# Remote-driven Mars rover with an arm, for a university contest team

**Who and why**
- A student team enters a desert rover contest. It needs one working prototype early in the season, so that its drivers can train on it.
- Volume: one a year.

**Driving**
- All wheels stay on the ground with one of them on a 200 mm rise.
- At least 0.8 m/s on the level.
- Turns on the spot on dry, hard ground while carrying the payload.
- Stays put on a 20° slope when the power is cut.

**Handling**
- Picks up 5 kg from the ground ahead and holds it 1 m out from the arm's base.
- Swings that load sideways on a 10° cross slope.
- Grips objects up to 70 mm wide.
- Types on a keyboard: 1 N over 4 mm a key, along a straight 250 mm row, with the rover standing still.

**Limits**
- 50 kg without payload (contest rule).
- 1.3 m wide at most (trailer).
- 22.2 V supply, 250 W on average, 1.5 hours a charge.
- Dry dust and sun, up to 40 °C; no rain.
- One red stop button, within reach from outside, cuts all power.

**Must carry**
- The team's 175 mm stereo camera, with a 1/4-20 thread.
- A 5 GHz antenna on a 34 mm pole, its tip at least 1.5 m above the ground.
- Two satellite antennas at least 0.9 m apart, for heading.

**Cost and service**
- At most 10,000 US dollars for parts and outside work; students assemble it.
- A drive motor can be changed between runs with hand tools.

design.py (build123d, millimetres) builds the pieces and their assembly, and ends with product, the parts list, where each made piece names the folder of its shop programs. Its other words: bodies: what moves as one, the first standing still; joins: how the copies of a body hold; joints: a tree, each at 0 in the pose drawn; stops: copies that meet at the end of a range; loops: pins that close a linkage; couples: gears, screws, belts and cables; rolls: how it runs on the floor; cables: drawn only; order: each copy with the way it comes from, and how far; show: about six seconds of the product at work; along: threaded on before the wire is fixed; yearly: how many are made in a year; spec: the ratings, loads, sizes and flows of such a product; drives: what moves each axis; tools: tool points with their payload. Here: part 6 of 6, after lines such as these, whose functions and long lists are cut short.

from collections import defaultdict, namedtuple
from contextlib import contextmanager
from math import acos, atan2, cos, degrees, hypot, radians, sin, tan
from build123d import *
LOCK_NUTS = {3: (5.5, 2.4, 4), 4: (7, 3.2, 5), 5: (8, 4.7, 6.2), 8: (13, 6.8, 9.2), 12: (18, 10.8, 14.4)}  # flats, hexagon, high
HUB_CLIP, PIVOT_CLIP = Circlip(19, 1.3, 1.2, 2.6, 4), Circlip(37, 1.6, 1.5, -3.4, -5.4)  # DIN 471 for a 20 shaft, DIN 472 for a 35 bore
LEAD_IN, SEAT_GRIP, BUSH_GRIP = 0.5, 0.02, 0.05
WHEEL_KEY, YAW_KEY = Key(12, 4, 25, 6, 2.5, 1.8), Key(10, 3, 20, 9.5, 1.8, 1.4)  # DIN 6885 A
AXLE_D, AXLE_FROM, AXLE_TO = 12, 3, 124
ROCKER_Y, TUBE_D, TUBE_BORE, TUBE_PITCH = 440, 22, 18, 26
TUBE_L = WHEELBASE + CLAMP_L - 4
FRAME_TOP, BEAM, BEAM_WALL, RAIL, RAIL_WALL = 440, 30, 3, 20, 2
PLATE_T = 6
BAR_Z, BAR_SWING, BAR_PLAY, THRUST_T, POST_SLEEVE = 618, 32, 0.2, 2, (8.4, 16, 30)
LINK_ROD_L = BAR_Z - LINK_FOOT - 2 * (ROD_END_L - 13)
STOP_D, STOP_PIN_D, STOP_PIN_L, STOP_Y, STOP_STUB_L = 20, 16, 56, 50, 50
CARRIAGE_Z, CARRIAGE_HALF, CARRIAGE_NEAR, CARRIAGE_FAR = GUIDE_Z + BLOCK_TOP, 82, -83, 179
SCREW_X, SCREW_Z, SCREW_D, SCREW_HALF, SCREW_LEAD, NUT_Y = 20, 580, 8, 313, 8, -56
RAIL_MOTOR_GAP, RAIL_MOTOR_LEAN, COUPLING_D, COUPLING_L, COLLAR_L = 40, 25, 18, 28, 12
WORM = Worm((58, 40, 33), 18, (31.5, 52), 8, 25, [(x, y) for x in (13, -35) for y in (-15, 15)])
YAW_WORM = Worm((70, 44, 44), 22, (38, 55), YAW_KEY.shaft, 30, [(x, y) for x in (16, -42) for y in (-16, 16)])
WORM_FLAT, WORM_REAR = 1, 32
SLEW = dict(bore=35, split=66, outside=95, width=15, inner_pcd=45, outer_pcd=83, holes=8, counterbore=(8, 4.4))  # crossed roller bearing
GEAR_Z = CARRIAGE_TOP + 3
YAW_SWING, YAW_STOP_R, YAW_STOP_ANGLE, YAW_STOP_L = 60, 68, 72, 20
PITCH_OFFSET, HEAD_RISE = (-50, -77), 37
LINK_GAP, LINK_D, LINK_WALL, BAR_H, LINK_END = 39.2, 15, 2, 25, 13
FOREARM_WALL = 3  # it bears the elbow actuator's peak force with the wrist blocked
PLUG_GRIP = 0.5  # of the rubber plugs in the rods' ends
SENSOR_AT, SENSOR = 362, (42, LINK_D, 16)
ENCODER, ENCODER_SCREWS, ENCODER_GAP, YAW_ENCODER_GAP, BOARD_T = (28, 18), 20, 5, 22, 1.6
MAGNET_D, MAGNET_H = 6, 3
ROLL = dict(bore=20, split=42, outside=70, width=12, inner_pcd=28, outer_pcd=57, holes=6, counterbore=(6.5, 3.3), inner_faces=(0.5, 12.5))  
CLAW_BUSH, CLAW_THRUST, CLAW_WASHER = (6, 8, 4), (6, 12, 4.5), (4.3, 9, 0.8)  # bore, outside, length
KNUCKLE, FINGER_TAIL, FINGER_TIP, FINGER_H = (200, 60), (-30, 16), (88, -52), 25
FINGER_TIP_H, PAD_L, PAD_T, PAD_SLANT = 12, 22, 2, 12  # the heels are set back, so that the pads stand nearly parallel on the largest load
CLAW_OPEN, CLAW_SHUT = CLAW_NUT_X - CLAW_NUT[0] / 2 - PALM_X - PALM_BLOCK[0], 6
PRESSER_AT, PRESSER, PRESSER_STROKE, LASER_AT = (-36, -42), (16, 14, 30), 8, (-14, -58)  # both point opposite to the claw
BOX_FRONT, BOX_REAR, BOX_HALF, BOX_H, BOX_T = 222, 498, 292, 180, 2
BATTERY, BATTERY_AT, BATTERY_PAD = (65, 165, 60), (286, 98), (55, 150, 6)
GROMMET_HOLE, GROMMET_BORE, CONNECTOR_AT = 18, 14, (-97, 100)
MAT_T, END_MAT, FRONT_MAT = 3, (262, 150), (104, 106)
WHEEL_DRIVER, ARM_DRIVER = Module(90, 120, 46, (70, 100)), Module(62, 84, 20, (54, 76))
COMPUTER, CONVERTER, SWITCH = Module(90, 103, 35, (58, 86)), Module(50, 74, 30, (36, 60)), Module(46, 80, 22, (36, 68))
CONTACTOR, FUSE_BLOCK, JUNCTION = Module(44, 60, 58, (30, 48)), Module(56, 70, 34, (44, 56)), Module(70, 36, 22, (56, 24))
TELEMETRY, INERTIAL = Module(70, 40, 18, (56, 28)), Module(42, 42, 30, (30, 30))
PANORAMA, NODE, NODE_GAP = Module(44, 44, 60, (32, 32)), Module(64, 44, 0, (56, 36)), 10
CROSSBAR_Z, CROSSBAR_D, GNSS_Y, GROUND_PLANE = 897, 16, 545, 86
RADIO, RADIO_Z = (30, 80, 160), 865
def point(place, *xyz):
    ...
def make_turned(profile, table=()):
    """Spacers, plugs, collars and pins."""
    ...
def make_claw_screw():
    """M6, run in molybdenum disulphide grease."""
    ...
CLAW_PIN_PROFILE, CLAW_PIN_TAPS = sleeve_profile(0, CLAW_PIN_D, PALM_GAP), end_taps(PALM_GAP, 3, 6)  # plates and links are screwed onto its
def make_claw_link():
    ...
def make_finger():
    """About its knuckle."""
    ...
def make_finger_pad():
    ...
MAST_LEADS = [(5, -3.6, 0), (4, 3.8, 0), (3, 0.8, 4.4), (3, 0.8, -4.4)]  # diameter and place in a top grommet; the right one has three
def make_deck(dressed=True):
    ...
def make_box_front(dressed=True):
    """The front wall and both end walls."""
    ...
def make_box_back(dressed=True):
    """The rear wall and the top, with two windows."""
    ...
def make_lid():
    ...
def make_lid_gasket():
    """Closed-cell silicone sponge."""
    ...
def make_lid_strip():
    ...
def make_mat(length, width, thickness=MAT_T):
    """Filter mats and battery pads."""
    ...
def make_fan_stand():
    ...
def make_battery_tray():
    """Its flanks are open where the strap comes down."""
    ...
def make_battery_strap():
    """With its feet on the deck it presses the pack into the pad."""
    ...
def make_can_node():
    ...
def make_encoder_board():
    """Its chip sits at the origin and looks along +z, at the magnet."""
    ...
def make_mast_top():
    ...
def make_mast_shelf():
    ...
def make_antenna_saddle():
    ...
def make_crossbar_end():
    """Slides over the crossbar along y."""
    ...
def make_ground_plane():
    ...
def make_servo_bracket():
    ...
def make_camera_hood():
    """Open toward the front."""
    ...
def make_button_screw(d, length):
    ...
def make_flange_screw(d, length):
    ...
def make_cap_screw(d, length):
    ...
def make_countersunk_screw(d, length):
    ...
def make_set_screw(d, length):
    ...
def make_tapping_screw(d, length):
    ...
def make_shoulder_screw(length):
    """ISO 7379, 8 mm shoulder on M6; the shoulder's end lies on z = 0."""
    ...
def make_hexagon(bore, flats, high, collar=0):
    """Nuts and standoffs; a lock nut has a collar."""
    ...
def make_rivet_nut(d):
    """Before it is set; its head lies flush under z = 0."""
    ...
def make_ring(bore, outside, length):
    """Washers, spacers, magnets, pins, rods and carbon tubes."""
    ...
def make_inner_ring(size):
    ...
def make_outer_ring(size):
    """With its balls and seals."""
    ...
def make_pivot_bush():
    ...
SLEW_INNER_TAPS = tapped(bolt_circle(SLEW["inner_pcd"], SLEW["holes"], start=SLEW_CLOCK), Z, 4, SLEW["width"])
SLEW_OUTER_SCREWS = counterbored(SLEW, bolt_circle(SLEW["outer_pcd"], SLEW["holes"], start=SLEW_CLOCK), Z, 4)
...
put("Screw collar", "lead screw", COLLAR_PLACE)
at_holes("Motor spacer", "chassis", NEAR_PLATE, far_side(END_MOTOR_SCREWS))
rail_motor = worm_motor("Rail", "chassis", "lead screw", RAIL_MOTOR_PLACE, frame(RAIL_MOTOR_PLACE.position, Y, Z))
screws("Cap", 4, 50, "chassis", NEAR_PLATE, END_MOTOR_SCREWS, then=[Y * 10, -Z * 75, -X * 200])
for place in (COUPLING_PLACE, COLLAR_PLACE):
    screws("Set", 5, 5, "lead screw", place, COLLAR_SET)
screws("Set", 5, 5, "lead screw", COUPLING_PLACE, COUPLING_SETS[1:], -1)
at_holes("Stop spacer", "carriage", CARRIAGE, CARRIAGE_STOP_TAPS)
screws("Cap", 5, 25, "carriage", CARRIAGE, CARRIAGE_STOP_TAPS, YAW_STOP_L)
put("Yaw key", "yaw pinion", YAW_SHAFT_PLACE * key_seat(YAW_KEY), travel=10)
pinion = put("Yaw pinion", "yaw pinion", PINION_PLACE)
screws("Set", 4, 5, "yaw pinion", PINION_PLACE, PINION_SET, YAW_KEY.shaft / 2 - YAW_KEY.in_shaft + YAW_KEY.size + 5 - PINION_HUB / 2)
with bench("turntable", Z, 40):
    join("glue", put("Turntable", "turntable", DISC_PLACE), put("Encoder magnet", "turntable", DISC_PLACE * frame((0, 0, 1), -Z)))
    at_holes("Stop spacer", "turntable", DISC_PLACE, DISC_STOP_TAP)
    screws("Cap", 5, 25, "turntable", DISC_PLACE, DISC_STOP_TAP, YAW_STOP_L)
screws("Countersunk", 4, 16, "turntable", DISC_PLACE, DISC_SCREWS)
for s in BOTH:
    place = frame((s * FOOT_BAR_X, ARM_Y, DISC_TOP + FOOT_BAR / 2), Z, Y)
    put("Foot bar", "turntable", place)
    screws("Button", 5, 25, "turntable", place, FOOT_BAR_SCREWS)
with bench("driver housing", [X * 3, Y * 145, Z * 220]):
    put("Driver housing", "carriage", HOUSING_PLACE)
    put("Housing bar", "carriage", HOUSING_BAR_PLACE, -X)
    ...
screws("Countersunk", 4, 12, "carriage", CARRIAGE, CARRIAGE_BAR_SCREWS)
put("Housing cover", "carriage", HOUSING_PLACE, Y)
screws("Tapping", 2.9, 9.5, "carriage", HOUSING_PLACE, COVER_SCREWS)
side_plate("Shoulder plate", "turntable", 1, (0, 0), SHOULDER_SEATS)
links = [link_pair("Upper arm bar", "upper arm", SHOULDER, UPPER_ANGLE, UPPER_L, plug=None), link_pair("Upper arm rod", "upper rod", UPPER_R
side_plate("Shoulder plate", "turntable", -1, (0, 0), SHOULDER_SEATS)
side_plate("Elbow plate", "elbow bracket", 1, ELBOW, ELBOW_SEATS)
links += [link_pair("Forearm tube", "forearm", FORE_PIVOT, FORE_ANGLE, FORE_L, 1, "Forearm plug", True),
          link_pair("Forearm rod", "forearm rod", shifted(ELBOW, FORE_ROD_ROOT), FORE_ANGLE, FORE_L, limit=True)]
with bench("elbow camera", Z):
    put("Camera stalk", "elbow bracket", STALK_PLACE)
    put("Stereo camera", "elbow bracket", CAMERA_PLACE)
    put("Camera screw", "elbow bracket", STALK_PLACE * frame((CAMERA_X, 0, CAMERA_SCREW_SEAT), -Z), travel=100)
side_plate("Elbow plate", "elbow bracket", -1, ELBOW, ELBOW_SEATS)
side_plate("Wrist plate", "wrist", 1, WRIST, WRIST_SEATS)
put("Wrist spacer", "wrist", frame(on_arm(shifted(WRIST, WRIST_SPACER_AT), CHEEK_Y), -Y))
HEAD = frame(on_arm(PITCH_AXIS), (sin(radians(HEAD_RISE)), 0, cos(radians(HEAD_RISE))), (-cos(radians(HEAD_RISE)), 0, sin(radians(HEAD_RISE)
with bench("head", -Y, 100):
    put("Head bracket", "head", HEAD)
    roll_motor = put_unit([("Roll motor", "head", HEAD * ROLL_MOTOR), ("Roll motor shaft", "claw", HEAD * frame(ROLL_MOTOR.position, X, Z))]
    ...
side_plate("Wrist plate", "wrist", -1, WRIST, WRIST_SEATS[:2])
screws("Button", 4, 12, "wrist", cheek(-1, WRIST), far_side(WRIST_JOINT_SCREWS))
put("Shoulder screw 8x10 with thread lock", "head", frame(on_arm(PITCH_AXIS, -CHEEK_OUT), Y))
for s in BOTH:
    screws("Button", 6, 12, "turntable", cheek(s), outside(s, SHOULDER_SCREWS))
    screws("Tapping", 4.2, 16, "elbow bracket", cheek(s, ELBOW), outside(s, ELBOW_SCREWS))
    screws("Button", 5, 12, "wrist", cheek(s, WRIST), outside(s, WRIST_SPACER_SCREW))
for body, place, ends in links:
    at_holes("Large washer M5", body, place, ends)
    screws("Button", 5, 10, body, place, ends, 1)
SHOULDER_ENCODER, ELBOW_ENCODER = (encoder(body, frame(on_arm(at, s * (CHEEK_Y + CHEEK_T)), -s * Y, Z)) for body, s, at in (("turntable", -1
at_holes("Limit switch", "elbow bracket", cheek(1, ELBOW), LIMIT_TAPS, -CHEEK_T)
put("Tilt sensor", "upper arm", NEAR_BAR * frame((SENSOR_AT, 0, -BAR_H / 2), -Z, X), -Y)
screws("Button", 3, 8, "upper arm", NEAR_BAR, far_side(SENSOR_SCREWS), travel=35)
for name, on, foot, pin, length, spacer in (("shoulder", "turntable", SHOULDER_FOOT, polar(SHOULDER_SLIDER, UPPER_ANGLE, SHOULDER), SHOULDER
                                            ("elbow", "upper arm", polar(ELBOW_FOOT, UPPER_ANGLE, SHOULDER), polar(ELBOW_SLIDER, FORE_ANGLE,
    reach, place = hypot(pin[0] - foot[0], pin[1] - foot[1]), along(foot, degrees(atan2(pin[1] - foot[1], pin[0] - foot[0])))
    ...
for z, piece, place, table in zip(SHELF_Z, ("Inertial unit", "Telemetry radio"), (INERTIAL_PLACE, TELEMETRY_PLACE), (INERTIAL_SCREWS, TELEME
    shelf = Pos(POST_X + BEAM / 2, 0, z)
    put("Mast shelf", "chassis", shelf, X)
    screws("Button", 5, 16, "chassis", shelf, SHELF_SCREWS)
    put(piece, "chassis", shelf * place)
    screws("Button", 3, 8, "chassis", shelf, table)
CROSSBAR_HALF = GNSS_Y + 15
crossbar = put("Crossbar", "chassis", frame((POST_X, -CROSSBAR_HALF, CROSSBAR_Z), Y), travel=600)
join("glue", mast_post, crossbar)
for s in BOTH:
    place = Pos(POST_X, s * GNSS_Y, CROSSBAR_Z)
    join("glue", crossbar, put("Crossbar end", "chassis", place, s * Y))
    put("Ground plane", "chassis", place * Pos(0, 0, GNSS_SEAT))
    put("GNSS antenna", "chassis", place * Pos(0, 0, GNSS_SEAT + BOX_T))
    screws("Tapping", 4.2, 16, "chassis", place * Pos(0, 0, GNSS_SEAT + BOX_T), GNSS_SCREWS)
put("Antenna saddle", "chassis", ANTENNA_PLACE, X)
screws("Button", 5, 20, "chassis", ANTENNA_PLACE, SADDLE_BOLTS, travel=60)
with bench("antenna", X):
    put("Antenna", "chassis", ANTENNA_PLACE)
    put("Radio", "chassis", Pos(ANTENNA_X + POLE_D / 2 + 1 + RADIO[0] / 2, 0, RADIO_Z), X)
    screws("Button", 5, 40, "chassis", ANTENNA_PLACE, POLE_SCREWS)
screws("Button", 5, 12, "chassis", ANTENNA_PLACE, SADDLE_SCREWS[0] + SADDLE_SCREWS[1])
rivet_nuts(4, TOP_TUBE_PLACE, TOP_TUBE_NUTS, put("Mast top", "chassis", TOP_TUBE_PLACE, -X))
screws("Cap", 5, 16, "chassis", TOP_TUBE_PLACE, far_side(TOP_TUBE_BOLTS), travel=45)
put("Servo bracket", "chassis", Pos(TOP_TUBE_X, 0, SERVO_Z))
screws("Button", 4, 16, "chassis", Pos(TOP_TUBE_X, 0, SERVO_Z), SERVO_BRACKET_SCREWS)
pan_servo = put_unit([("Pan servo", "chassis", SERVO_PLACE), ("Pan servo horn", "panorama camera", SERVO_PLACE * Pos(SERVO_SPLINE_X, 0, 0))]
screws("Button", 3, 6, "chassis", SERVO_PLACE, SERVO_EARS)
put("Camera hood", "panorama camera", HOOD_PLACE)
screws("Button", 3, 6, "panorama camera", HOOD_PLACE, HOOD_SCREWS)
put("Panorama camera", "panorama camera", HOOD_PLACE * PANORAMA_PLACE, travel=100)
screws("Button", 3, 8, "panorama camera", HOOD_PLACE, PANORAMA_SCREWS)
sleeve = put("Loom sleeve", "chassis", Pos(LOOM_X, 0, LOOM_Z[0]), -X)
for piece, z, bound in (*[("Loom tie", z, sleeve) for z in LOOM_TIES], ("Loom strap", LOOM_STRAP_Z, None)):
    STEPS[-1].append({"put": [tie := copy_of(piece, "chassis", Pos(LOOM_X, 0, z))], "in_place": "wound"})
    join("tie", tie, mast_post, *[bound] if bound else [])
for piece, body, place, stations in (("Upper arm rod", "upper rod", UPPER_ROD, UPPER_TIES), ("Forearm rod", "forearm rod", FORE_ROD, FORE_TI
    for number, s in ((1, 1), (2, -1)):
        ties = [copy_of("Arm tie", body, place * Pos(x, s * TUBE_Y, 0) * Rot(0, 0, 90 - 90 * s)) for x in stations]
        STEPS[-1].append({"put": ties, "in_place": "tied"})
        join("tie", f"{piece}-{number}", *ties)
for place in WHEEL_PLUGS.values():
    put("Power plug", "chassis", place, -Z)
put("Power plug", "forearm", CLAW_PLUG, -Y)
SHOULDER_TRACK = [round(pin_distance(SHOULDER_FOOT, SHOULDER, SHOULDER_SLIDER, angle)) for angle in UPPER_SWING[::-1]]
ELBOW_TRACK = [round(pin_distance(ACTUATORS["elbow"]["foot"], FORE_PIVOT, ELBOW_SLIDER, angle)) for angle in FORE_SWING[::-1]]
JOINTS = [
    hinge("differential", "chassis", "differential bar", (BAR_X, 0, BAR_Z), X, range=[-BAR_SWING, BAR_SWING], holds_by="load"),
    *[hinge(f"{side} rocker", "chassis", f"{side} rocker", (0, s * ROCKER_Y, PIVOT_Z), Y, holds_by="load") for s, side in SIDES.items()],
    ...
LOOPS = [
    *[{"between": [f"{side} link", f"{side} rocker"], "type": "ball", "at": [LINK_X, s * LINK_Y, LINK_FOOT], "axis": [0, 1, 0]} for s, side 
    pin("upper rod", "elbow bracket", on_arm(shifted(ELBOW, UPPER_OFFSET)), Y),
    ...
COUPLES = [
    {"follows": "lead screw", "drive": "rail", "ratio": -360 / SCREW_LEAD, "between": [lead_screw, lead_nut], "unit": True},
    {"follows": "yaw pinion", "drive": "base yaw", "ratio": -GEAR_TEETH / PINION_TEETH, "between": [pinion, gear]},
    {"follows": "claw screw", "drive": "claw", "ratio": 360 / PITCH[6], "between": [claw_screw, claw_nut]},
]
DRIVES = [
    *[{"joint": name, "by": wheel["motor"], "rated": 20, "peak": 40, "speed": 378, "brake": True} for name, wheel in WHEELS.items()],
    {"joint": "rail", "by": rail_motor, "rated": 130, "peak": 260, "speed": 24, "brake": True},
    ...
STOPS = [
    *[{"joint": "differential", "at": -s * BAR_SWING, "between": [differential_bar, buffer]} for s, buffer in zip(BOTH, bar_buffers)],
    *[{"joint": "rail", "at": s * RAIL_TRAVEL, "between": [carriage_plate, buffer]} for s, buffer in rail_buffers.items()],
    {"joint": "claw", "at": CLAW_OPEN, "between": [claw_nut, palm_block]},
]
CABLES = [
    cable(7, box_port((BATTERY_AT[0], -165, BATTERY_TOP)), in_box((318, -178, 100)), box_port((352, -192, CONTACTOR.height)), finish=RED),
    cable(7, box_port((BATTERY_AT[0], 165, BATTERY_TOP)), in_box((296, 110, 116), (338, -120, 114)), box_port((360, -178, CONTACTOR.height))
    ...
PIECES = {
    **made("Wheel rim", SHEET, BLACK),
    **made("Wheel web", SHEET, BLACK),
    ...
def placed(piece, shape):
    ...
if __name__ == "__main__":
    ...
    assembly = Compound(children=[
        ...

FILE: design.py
        *placed("Claw screw", make_claw_screw()),  # Claw screw
        *placed("Claw link", make_claw_link()),  # Claw link
        *placed("Claw pin", make_turned(CLAW_PIN_PROFILE, CLAW_PIN_TAPS)),  # Claw pin
        *placed("Finger", make_finger()),  # Finger
        *placed("Finger pad", make_finger_pad()),  # Finger pad
        *placed("Deck", make_deck()),  # Deck
        *placed("Box front", make_box_front()),  # Box front
        *placed("Box back", make_box_back()),  # Box back
        *placed("Lid", make_lid()),  # Lid
        *placed("Lid gasket", make_lid_gasket()),  # Lid gasket
        *placed("Lid strip", make_lid_strip()),  # Lid strip
        *placed("End filter mat", make_mat(*END_MAT)),  # End filter mat
        *placed("Front filter mat", make_mat(*FRONT_MAT)),  # Front filter mat
        *placed("Battery tray", make_battery_tray()),  # Battery tray
        *placed("Battery pad", make_mat(*BATTERY_PAD)),  # Battery pad
        *placed("Fan stand", make_fan_stand()),  # Fan stand
        *placed("Battery strap", make_battery_strap()),  # Battery strap
        *placed("CAN node board", make_can_node()),  # CAN node board
        *placed("Encoder board", make_encoder_board()),  # Encoder board
        *placed("Mast top", make_mast_top()),  # Mast top
        *placed("Mast shelf", make_mast_shelf()),  # Mast shelf
        *placed("Antenna saddle", make_antenna_saddle()),  # Antenna saddle
        *placed("Crossbar end", make_crossbar_end()),  # Crossbar end
        *placed("Ground plane", make_ground_plane()),  # Ground plane
        *placed("Servo bracket", make_servo_bracket()),  # Servo bracket
        *placed("Camera hood", make_camera_hood()),  # Camera hood
        *placed("Rocker tube", make_ring(TUBE_BORE, TUBE_D, TUBE_L)),  # Rocker tube
        *placed("Crossbar", make_ring(CROSSBAR_D - 2, CROSSBAR_D, 2 * CROSSBAR_HALF)),  # Crossbar
        *placed("Wheel motor", make_wheel_motor()),  # Wheel motor
        *placed("Wheel motor shaft", make_motor_shaft(AXLE_D, 32, WHEEL_KEY)),  # Wheel motor shaft
        *placed("Parallel key", make_key(WHEEL_KEY)),  # Parallel key
        *placed("Yaw key", make_key(YAW_KEY)),  # Yaw key
        *placed("Hub circlip", make_circlip(HUB_CLIP)),  # Hub circlip
        *placed("Pivot circlip", make_circlip(PIVOT_CLIP)),  # Pivot circlip
        *placed("Rail motor", make_worm_motor(WORM, WORM_TAPS)),  # Rail motor
        *placed("Rail motor shaft", make_motor_shaft(WORM.shaft, WORM.out)),  # Rail motor shaft
        *placed("Yaw motor", make_worm_motor(YAW_WORM, YAW_WORM_TAPS)),  # Yaw motor
        *placed("Yaw motor shaft", make_motor_shaft(YAW_WORM.shaft, YAW_WORM.out, YAW_KEY, shoulder=GEAR_Z - CARRIAGE_Z)),  # Yaw motor shaft
        *placed("Roll motor", make_worm_motor(WORM, WORM_TAPS + WORM_REAR_TAPS, True)),  # Roll motor
        *placed("Roll motor shaft", make_motor_shaft(WORM.shaft, WORM.out, rear=WORM_REAR)),  # Roll motor shaft
        *placed("Shoulder actuator", make_track_actuator(*SHOULDER_TRACK)),  # Shoulder actuator
        *placed("Shoulder slider", make_track_slider()),  # Shoulder slider
        *placed("Elbow actuator", make_track_actuator(*ELBOW_TRACK)),  # Elbow actuator
        *placed("Elbow slider", make_track_slider()),  # Elbow slider
        *placed("Pitch actuator", make_pitch_case()),  # Pitch actuator
        *placed("Pitch actuator output", make_pitch_output()),  # Pitch actuator output
        *placed("Claw motor", make_claw_motor()),  # Claw motor
        *placed("Claw motor shaft", make_claw_motor_shaft()),  # Claw motor shaft
        *placed("Presser coil", make_presser_coil()),  # Presser coil
        *placed("Presser plunger", make_presser_plunger()),  # Presser plunger
        *placed("Presser tip", make_presser_tip()),  # Presser tip
        *placed("Pan servo", make_servo()),  # Pan servo
        *placed("Pan servo horn", make_servo_horn()),  # Pan servo horn
        *placed("Guide rail", make_guide_rail()),  # Guide rail
        *placed("Guide block", make_guide_block()),  # Guide block
        *placed("Lead screw", make_ring(0, SCREW_D, 2 * SCREW_HALF)),  # Lead screw
        *placed("Lead nut", make_lead_nut()),  # Lead nut
        *placed("Slew bearing inner ring", make_roller_ring(SLEW, SLEW_INNER_TAPS)),  # Slew bearing inner ring
        *placed("Slew bearing outer ring", make_roller_ring(SLEW, SLEW_OUTER_SCREWS)),  # Slew bearing outer ring
        *placed("Roll bearing inner ring", make_roller_ring(ROLL, ROLL_INNER_TAPS)),  # Roll bearing inner ring
        *placed("Roll bearing outer ring", make_roller_ring(ROLL, ROLL_OUTER_HOLES)),  # Roll bearing outer ring
        *placed("Bearing 6003 inner ring", make_inner_ring("6003")),  # Bearing 6003 inner ring
        *placed("Bearing 6003 outer ring", make_outer_ring("6003")),  # Bearing 6003 outer ring
        *placed("Bearing 6804 inner ring", make_inner_ring("6804")),  # Bearing 6804 inner ring
        *placed("Bearing 6804 outer ring", make_outer_ring("6804")),  # Bearing 6804 outer ring
        *placed("Bearing F688 inner ring", make_inner_ring("F688")),  # Bearing F688 inner ring
        *placed("Bearing F688 outer ring", make_outer_ring("F688")),  # Bearing F688 outer ring
        *placed("Bearing 684 inner ring", make_inner_ring("684")),  # Bearing 684 inner ring
        *placed("Bearing 684 outer ring", make_outer_ring("684")),  # Bearing 684 outer ring
        *placed("Thrust bearing housing washer", make_thrust_washer(False)),  # Thrust bearing housing washer
        *placed("Thrust bearing shaft washer", make_thrust_washer(True)),  # Thrust bearing shaft washer
        *placed("Claw bush", make_ring(CLAW_BUSH[0], CLAW_BUSH[1] + 2 * SEAT_GRIP, CLAW_BUSH[2])),  # Claw bush
        *placed("Claw washer", make_ring(*CLAW_WASHER)),  # Claw washer
        *placed("Pivot bush", make_pivot_bush()),  # Pivot bush
        *placed("Rod end", make_rod_end()),  # Rod end
        *placed("Rod end ball", make_rod_end_ball()),  # Rod end ball
        *placed("Link rod", make_ring(0, 8, LINK_ROD_L)),  # Link rod
        *placed("Rubber buffer", make_buffer()),  # Rubber buffer
        *placed("Stop sleeve", make_ring(STOP_PIN_D - 0.6, STOP_D, RAIL)),  # Stop sleeve
        *placed("End switch", make_end_switch()),  # End switch
        *placed("Limit switch", make_limit_switch()),  # Limit switch
        *placed("End magnet", make_ring(0, MAGNET_D, MAGNET_H)),  # End magnet
        *placed("Encoder magnet", make_ring(0, MAGNET_D, MAGNET_H)),  # Encoder magnet
        *placed("Battery", make_battery()),  # Battery
        *placed("Wheel driver", make_board_module(WHEEL_DRIVER, 10)),  # Wheel driver
        *placed("Arm driver", make_board_module(ARM_DRIVER, 4)),  # Arm driver
        *placed("Computer", make_board_module(COMPUTER, 12)),  # Computer
        *placed("Converter", make_board_module(CONVERTER, 7)),  # Converter
        *placed("Network switch", make_cased_module(SWITCH)),  # Network switch
        *placed("Contactor", make_cased_module(CONTACTOR, 40)),  # Contactor
        *placed("Fuse block", make_cased_module(FUSE_BLOCK)),  # Fuse block
        *placed("Junction block", make_cased_module(JUNCTION)),  # Junction block
        *placed("Fan", make_fan()),  # Fan
        *placed("Display", make_display()),  # Display
        *placed("Stop button", make_stop_button()),  # Stop button
        *placed("Stop contacts", make_stop_contacts()),  # Stop contacts
        *placed("Arm connector", make_arm_connector()),  # Arm connector
        *placed("Power plug", make_power_plug()),  # Power plug
        *placed("Loom sleeve", make_loom_sleeve()),  # Loom sleeve
        *placed("Loom tie", make_strap(5)),  # Loom tie
        *placed("Loom strap", make_strap(16)),  # Loom strap
        *placed("Arm tie", make_arm_tie()),  # Arm tie
        *placed("Rocker tie", make_rocker_tie()),  # Rocker tie
        *placed("Lead clip", make_lead_clip()),  # Lead clip
        *placed("Grommet", make_grommet(GROMMET_BORE, GROMMET_HOLE, GROMMET_HOLE + 5, BOX_T)),  # Grommet
        *placed("Left mast grommet", make_membrane_grommet(MAST_LEADS)),  # Left mast grommet
        *placed("Right mast grommet", make_membrane_grommet(MAST_LEADS[:3])),  # Right mast grommet
        *placed("Small grommet", make_grommet(5, 9, 10.5, PLATE_T)),  # Small grommet
        *placed("Stereo camera", make_stereo_camera()),  # Stereo camera
        *placed("Camera screw", make_countersunk_screw(6.35, 16)),  # Camera screw
        *placed("Tilt sensor", make_tapped_block(SENSOR, SENSOR_TAPS)),  # Tilt sensor
        *placed("Cross-hair laser", make_tapped_block(LASER, LASER_TAPS)),  # Cross-hair laser
        *placed("Inertial unit", make_cased_module(INERTIAL)),  # Inertial unit
        *placed("Telemetry radio", make_cased_module(TELEMETRY)),  # Telemetry radio
        *placed("Panorama camera", make_cased_module(PANORAMA, 30)),  # Panorama camera
        *placed("Antenna", make_antenna()),  # Antenna
        *placed("Radio", make_tapped_block(RADIO, RADIO_TAPS)),  # Radio
        *placed("GNSS antenna", make_gnss_antenna()),  # GNSS antenna
        *placed("Shoulder screw 8x10 with thread lock", make_shoulder_screw(10)),  # Shoulder screw 8x10 with thread lock
        *placed("Shoulder screw 8x20 with thread lock", make_shoulder_screw(20)),  # Shoulder screw 8x20 with thread lock
        *placed("Standoff M3x10", make_hexagon(3, 5.5, NODE_GAP)),  # Standoff M3x10
        *placed("Board spacer 5", make_ring(3.2, 6, ENCODER_GAP)),  # Board spacer 5
        *placed("Board spacer 22", make_ring(3.2, 6, YAW_ENCODER_GAP)),  # Board spacer 22
        *placed("Rod plug", make_ring(0, LINK_D - 2 * LINK_WALL + PLUG_GRIP, 6)),  # Rod plug
        *placed("Forearm plug", make_ring(0, LINK_D - 2 * FOREARM_WALL + PLUG_GRIP, 6)),  # Forearm plug
        *placed("Stop spacer", make_ring(5.3, 10, YAW_STOP_L)),  # Stop spacer
        *placed("Motor spacer", make_ring(4.3, 8, RAIL_MOTOR_GAP)),  # Motor spacer
        *placed("Post sleeve", make_ring(*POST_SLEEVE)),  # Post sleeve
        *placed("Foot spacer 3", make_ring(8.4, 14, 3)),  # Foot spacer 3
        *placed("Foot spacer 19", make_ring(8.4, 14, 19)),  # Foot spacer 19
        *placed("Rivet nut M4", make_rivet_nut(4)),  # Rivet nut M4
        *placed("Rivet nut M5", make_rivet_nut(5)),  # Rivet nut M5
        *placed("Slot nut M3", make_slot_nut(3)),  # Slot nut M3
        *placed("Slot nut M5", make_slot_nut(5)),  # Slot nut M5
        *placed("Large washer M4", make_ring(4.3, 12, 1)),  # Large washer M4
        *placed("Large washer M5", make_ring(5.3, 15, 1)),  # Large washer M5
        *placed("Large washer M8", make_ring(8.4, 24, THRUST_T)),  # Large washer M8
        *placed("Washer M12", make_ring(13, 24, 2.5)),  # Washer M12
        *placed("Jam nut M8", make_hexagon(8, 13, 4)),  # Jam nut M8
        *placed("Lock nut M3", make_hexagon(3, *LOCK_NUTS[3])),  # Lock nut M3
        *placed("Lock nut M4", make_hexagon(4, *LOCK_NUTS[4])),  # Lock nut M4
        *placed("Lock nut M5", make_hexagon(5, *LOCK_NUTS[5])),  # Lock nut M5
        *placed("Lock nut M8", make_hexagon(8, *LOCK_NUTS[8])),  # Lock nut M8
        *placed("Lock nut M12", make_hexagon(12, *LOCK_NUTS[12])),  # Lock nut M12
        *placed("Button screw M3x6 with nylon patch", make_button_screw(3, 6)),  # Button screw M3x6 with nylon patch
        *placed("Button screw M3x8 with nylon patch", make_button_screw(3, 8)),  # Button screw M3x8 with nylon patch
        *placed("Button screw M3x10", make_button_screw(3, 10)),  # Button screw M3x10
        *placed("Button screw M3x10 with nylon patch", make_button_screw(3, 10)),  # Button screw M3x10 with nylon patch
        *placed("Button screw M3x12", make_button_screw(3, 12)),  # Button screw M3x12
        *placed("Button screw M3x30 with nylon patch", make_button_screw(3, 30)),  # Button screw M3x30 with nylon patch
        *placed("Button screw M4x10 with nylon patch", make_button_screw(4, 10)),  # Button screw M4x10 with nylon patch
        *placed("Button screw M4x12 with nylon patch", make_button_screw(4, 12)),  # Button screw M4x12 with nylon patch
        *placed("Button screw M4x16 with nylon patch", make_button_screw(4, 16)),  # Button screw M4x16 with nylon patch
        *placed("Button screw M4x35", make_button_screw(4, 35)),  # Button screw M4x35
        *placed("Button screw M5x10 with nylon patch", make_button_screw(5, 10)),  # Button screw M5x10 with nylon patch
        *placed("Button screw M5x12 with nylon patch", make_button_screw(5, 12)),  # Button screw M5x12 with nylon patch
        *placed("Button screw M5x16 with nylon patch", make_button_screw(5, 16)),  # Button screw M5x16 with nylon patch
        *placed("Button screw M5x20 with nylon patch", make_button_screw(5, 20)),  # Button screw M5x20 with nylon patch
        *placed("Button screw M5x25 with nylon patch", make_button_screw(5, 25)),  # Button screw M5x25 with nylon patch
        *placed("Button screw M5x40 with nylon patch", make_button_screw(5, 40)),  # Button screw M5x40 with nylon patch
        *placed("Button screw M5x45", make_button_screw(5, 45)),  # Button screw M5x45
        *placed("Button screw M6x10 with nylon patch", make_button_screw(6, 10)),  # Button screw M6x10 with nylon patch
        *placed("Button screw M6x12 with nylon patch", make_button_screw(6, 12)),  # Button screw M6x12 with nylon patch
        *placed("Button screw M6x20 with nylon patch", make_button_screw(6, 20)),  # Button screw M6x20 with nylon patch
        *placed("Button screw M8x35", make_button_screw(8, 35)),  # Button screw M8x35
        *placed("Button screw M8x50", make_button_screw(8, 50)),  # Button screw M8x50
        *placed("Cap screw M2.5x20 with nylon patch", make_cap_screw(2.5, 20)),  # Cap screw M2.5x20 with nylon patch
        *placed("Cap screw M3x10 with nylon patch", make_cap_screw(3, 10)),  # Cap screw M3x10 with nylon patch
        *placed("Cap screw M3x12 with nylon patch", make_cap_screw(3, 12)),  # Cap screw M3x12 with nylon patch
        *placed("Cap screw M4x20 with nylon patch", make_cap_screw(4, 20)),  # Cap screw M4x20 with nylon patch
        *placed("Cap screw M4x25 with nylon patch", make_cap_screw(4, 25)),  # Cap screw M4x25 with nylon patch
        *placed("Cap screw M4x50 with nylon patch", make_cap_screw(4, 50)),  # Cap screw M4x50 with nylon patch
        *placed("Cap screw M5x12", make_cap_screw(5, 12)),  # Cap screw M5x12
        *placed("Cap screw M5x16 with nylon patch", make_cap_screw(5, 16)),  # Cap screw M5x16 with nylon patch
        *placed("Cap screw M5x25 with nylon patch", make_cap_screw(5, 25)),  # Cap screw M5x25 with nylon patch
        *placed("Cap screw M8x50 with nylon patch", make_cap_screw(8, 50)),  # Cap screw M8x50 with nylon patch
        *placed("Countersunk screw M3x8 with nylon patch", make_countersunk_screw(3, 8)),  # Countersunk screw M3x8 with nylon patch
        *placed("Countersunk screw M3x10 with nylon patch", make_countersunk_screw(3, 10)),  # Countersunk screw M3x10 with nylon patch
        *placed("Countersunk screw M3x20 with nylon patch", make_countersunk_screw(3, 20)),  # Countersunk screw M3x20 with nylon patch
        *placed("Countersunk screw M4x10 with nylon patch", make_countersunk_screw(4, 10)),  # Countersunk screw M4x10 with nylon patch
        *placed("Countersunk screw M4x12 with nylon patch", make_countersunk_screw(4, 12)),  # Countersunk screw M4x12 with nylon patch
        *placed("Countersunk screw M4x16 with nylon patch", make_countersunk_screw(4, 16)),  # Countersunk screw M4x16 with nylon patch
        *placed("Flange screw M4x6 with nylon patch", make_flange_screw(4, 6)),  # Flange screw M4x6 with nylon patch
        *placed("Set screw M4x5 with thread lock", make_set_screw(4, 5)),  # Set screw M4x5 with thread lock
        *placed("Set screw M5x5 with thread lock", make_set_screw(5, 5)),  # Set screw M5x5 with thread lock
        *placed("Set screw M5x8 with thread lock", make_set_screw(5, 8)),  # Set screw M5x8 with thread lock
        *placed("Tapping screw 2.9x9.5", make_tapping_screw(2.9, 9.5)),  # Tapping screw 2.9x9.5
        *placed("Tapping screw 4.2x16", make_tapping_screw(4.2, 16)),  # Tapping screw 4.2x16
        *placed("Tapping screw 4.2x25", make_tapping_screw(4.2, 25)),  # Tapping screw 4.2x25
    ])

product = {
    "name": "University Mars rover prototype",
    "yearly": 1,
    "pieces": {**PIECES, **SCREWS},
    "bodies": BODIES,
    "joins": JOINS,
    "joints": JOINTS,
    "loops": LOOPS,
    "couples": COUPLES,
    "stops": STOPS,
    "drives": DRIVES,
    "tools": [{"on": pads[0], "at": numbers(point(HEAD, KNUCKLE[0] + FINGER_TIP[0] - PAD_L / 2, 0, 0)), "payload_kg": 5}],
    "rolls": {"along": [-1, 0, 0], "wheels": [[name, *wheel["blocks"]] for name, wheel in WHEELS.items()]},
    "cables": CABLES,
    "order": STEPS[0],
    "show": [
        {"move": {"roll": 500, "camera pan": 50}, "seconds": 1.2},
        {"move": {"rail": 80, "base yaw": 15, "shoulder drive": -20, "elbow drive": 95, "claw": CLAW_OPEN, "camera pan": 0}, "seconds": 1.2},
        {"move": {"shoulder drive": -100, "elbow drive": 120, "head pitch": 105, "head roll": 90}, "seconds": 1.2},
        {"move": {"claw": 0}, "seconds": 0.6},
        {"move": {"shoulder drive": 0, "elbow drive": 70, "head pitch": 37, "base yaw": -25, "rail": -40, "head roll": 0}, "seconds": 1.2},
        {"move": {"head pitch": 180 + HEAD_RISE, "elbow drive": 95, "base yaw": 0}, "seconds": 1},
        {"move": {"key presser": PRESSER_STROKE}, "seconds": 0.3},
    ],
    "spec": {"grams": 50000, "volts": 22.2, "watts": 250, "run_hours": 1.5, "use": "vehicle, outdoor"},
}
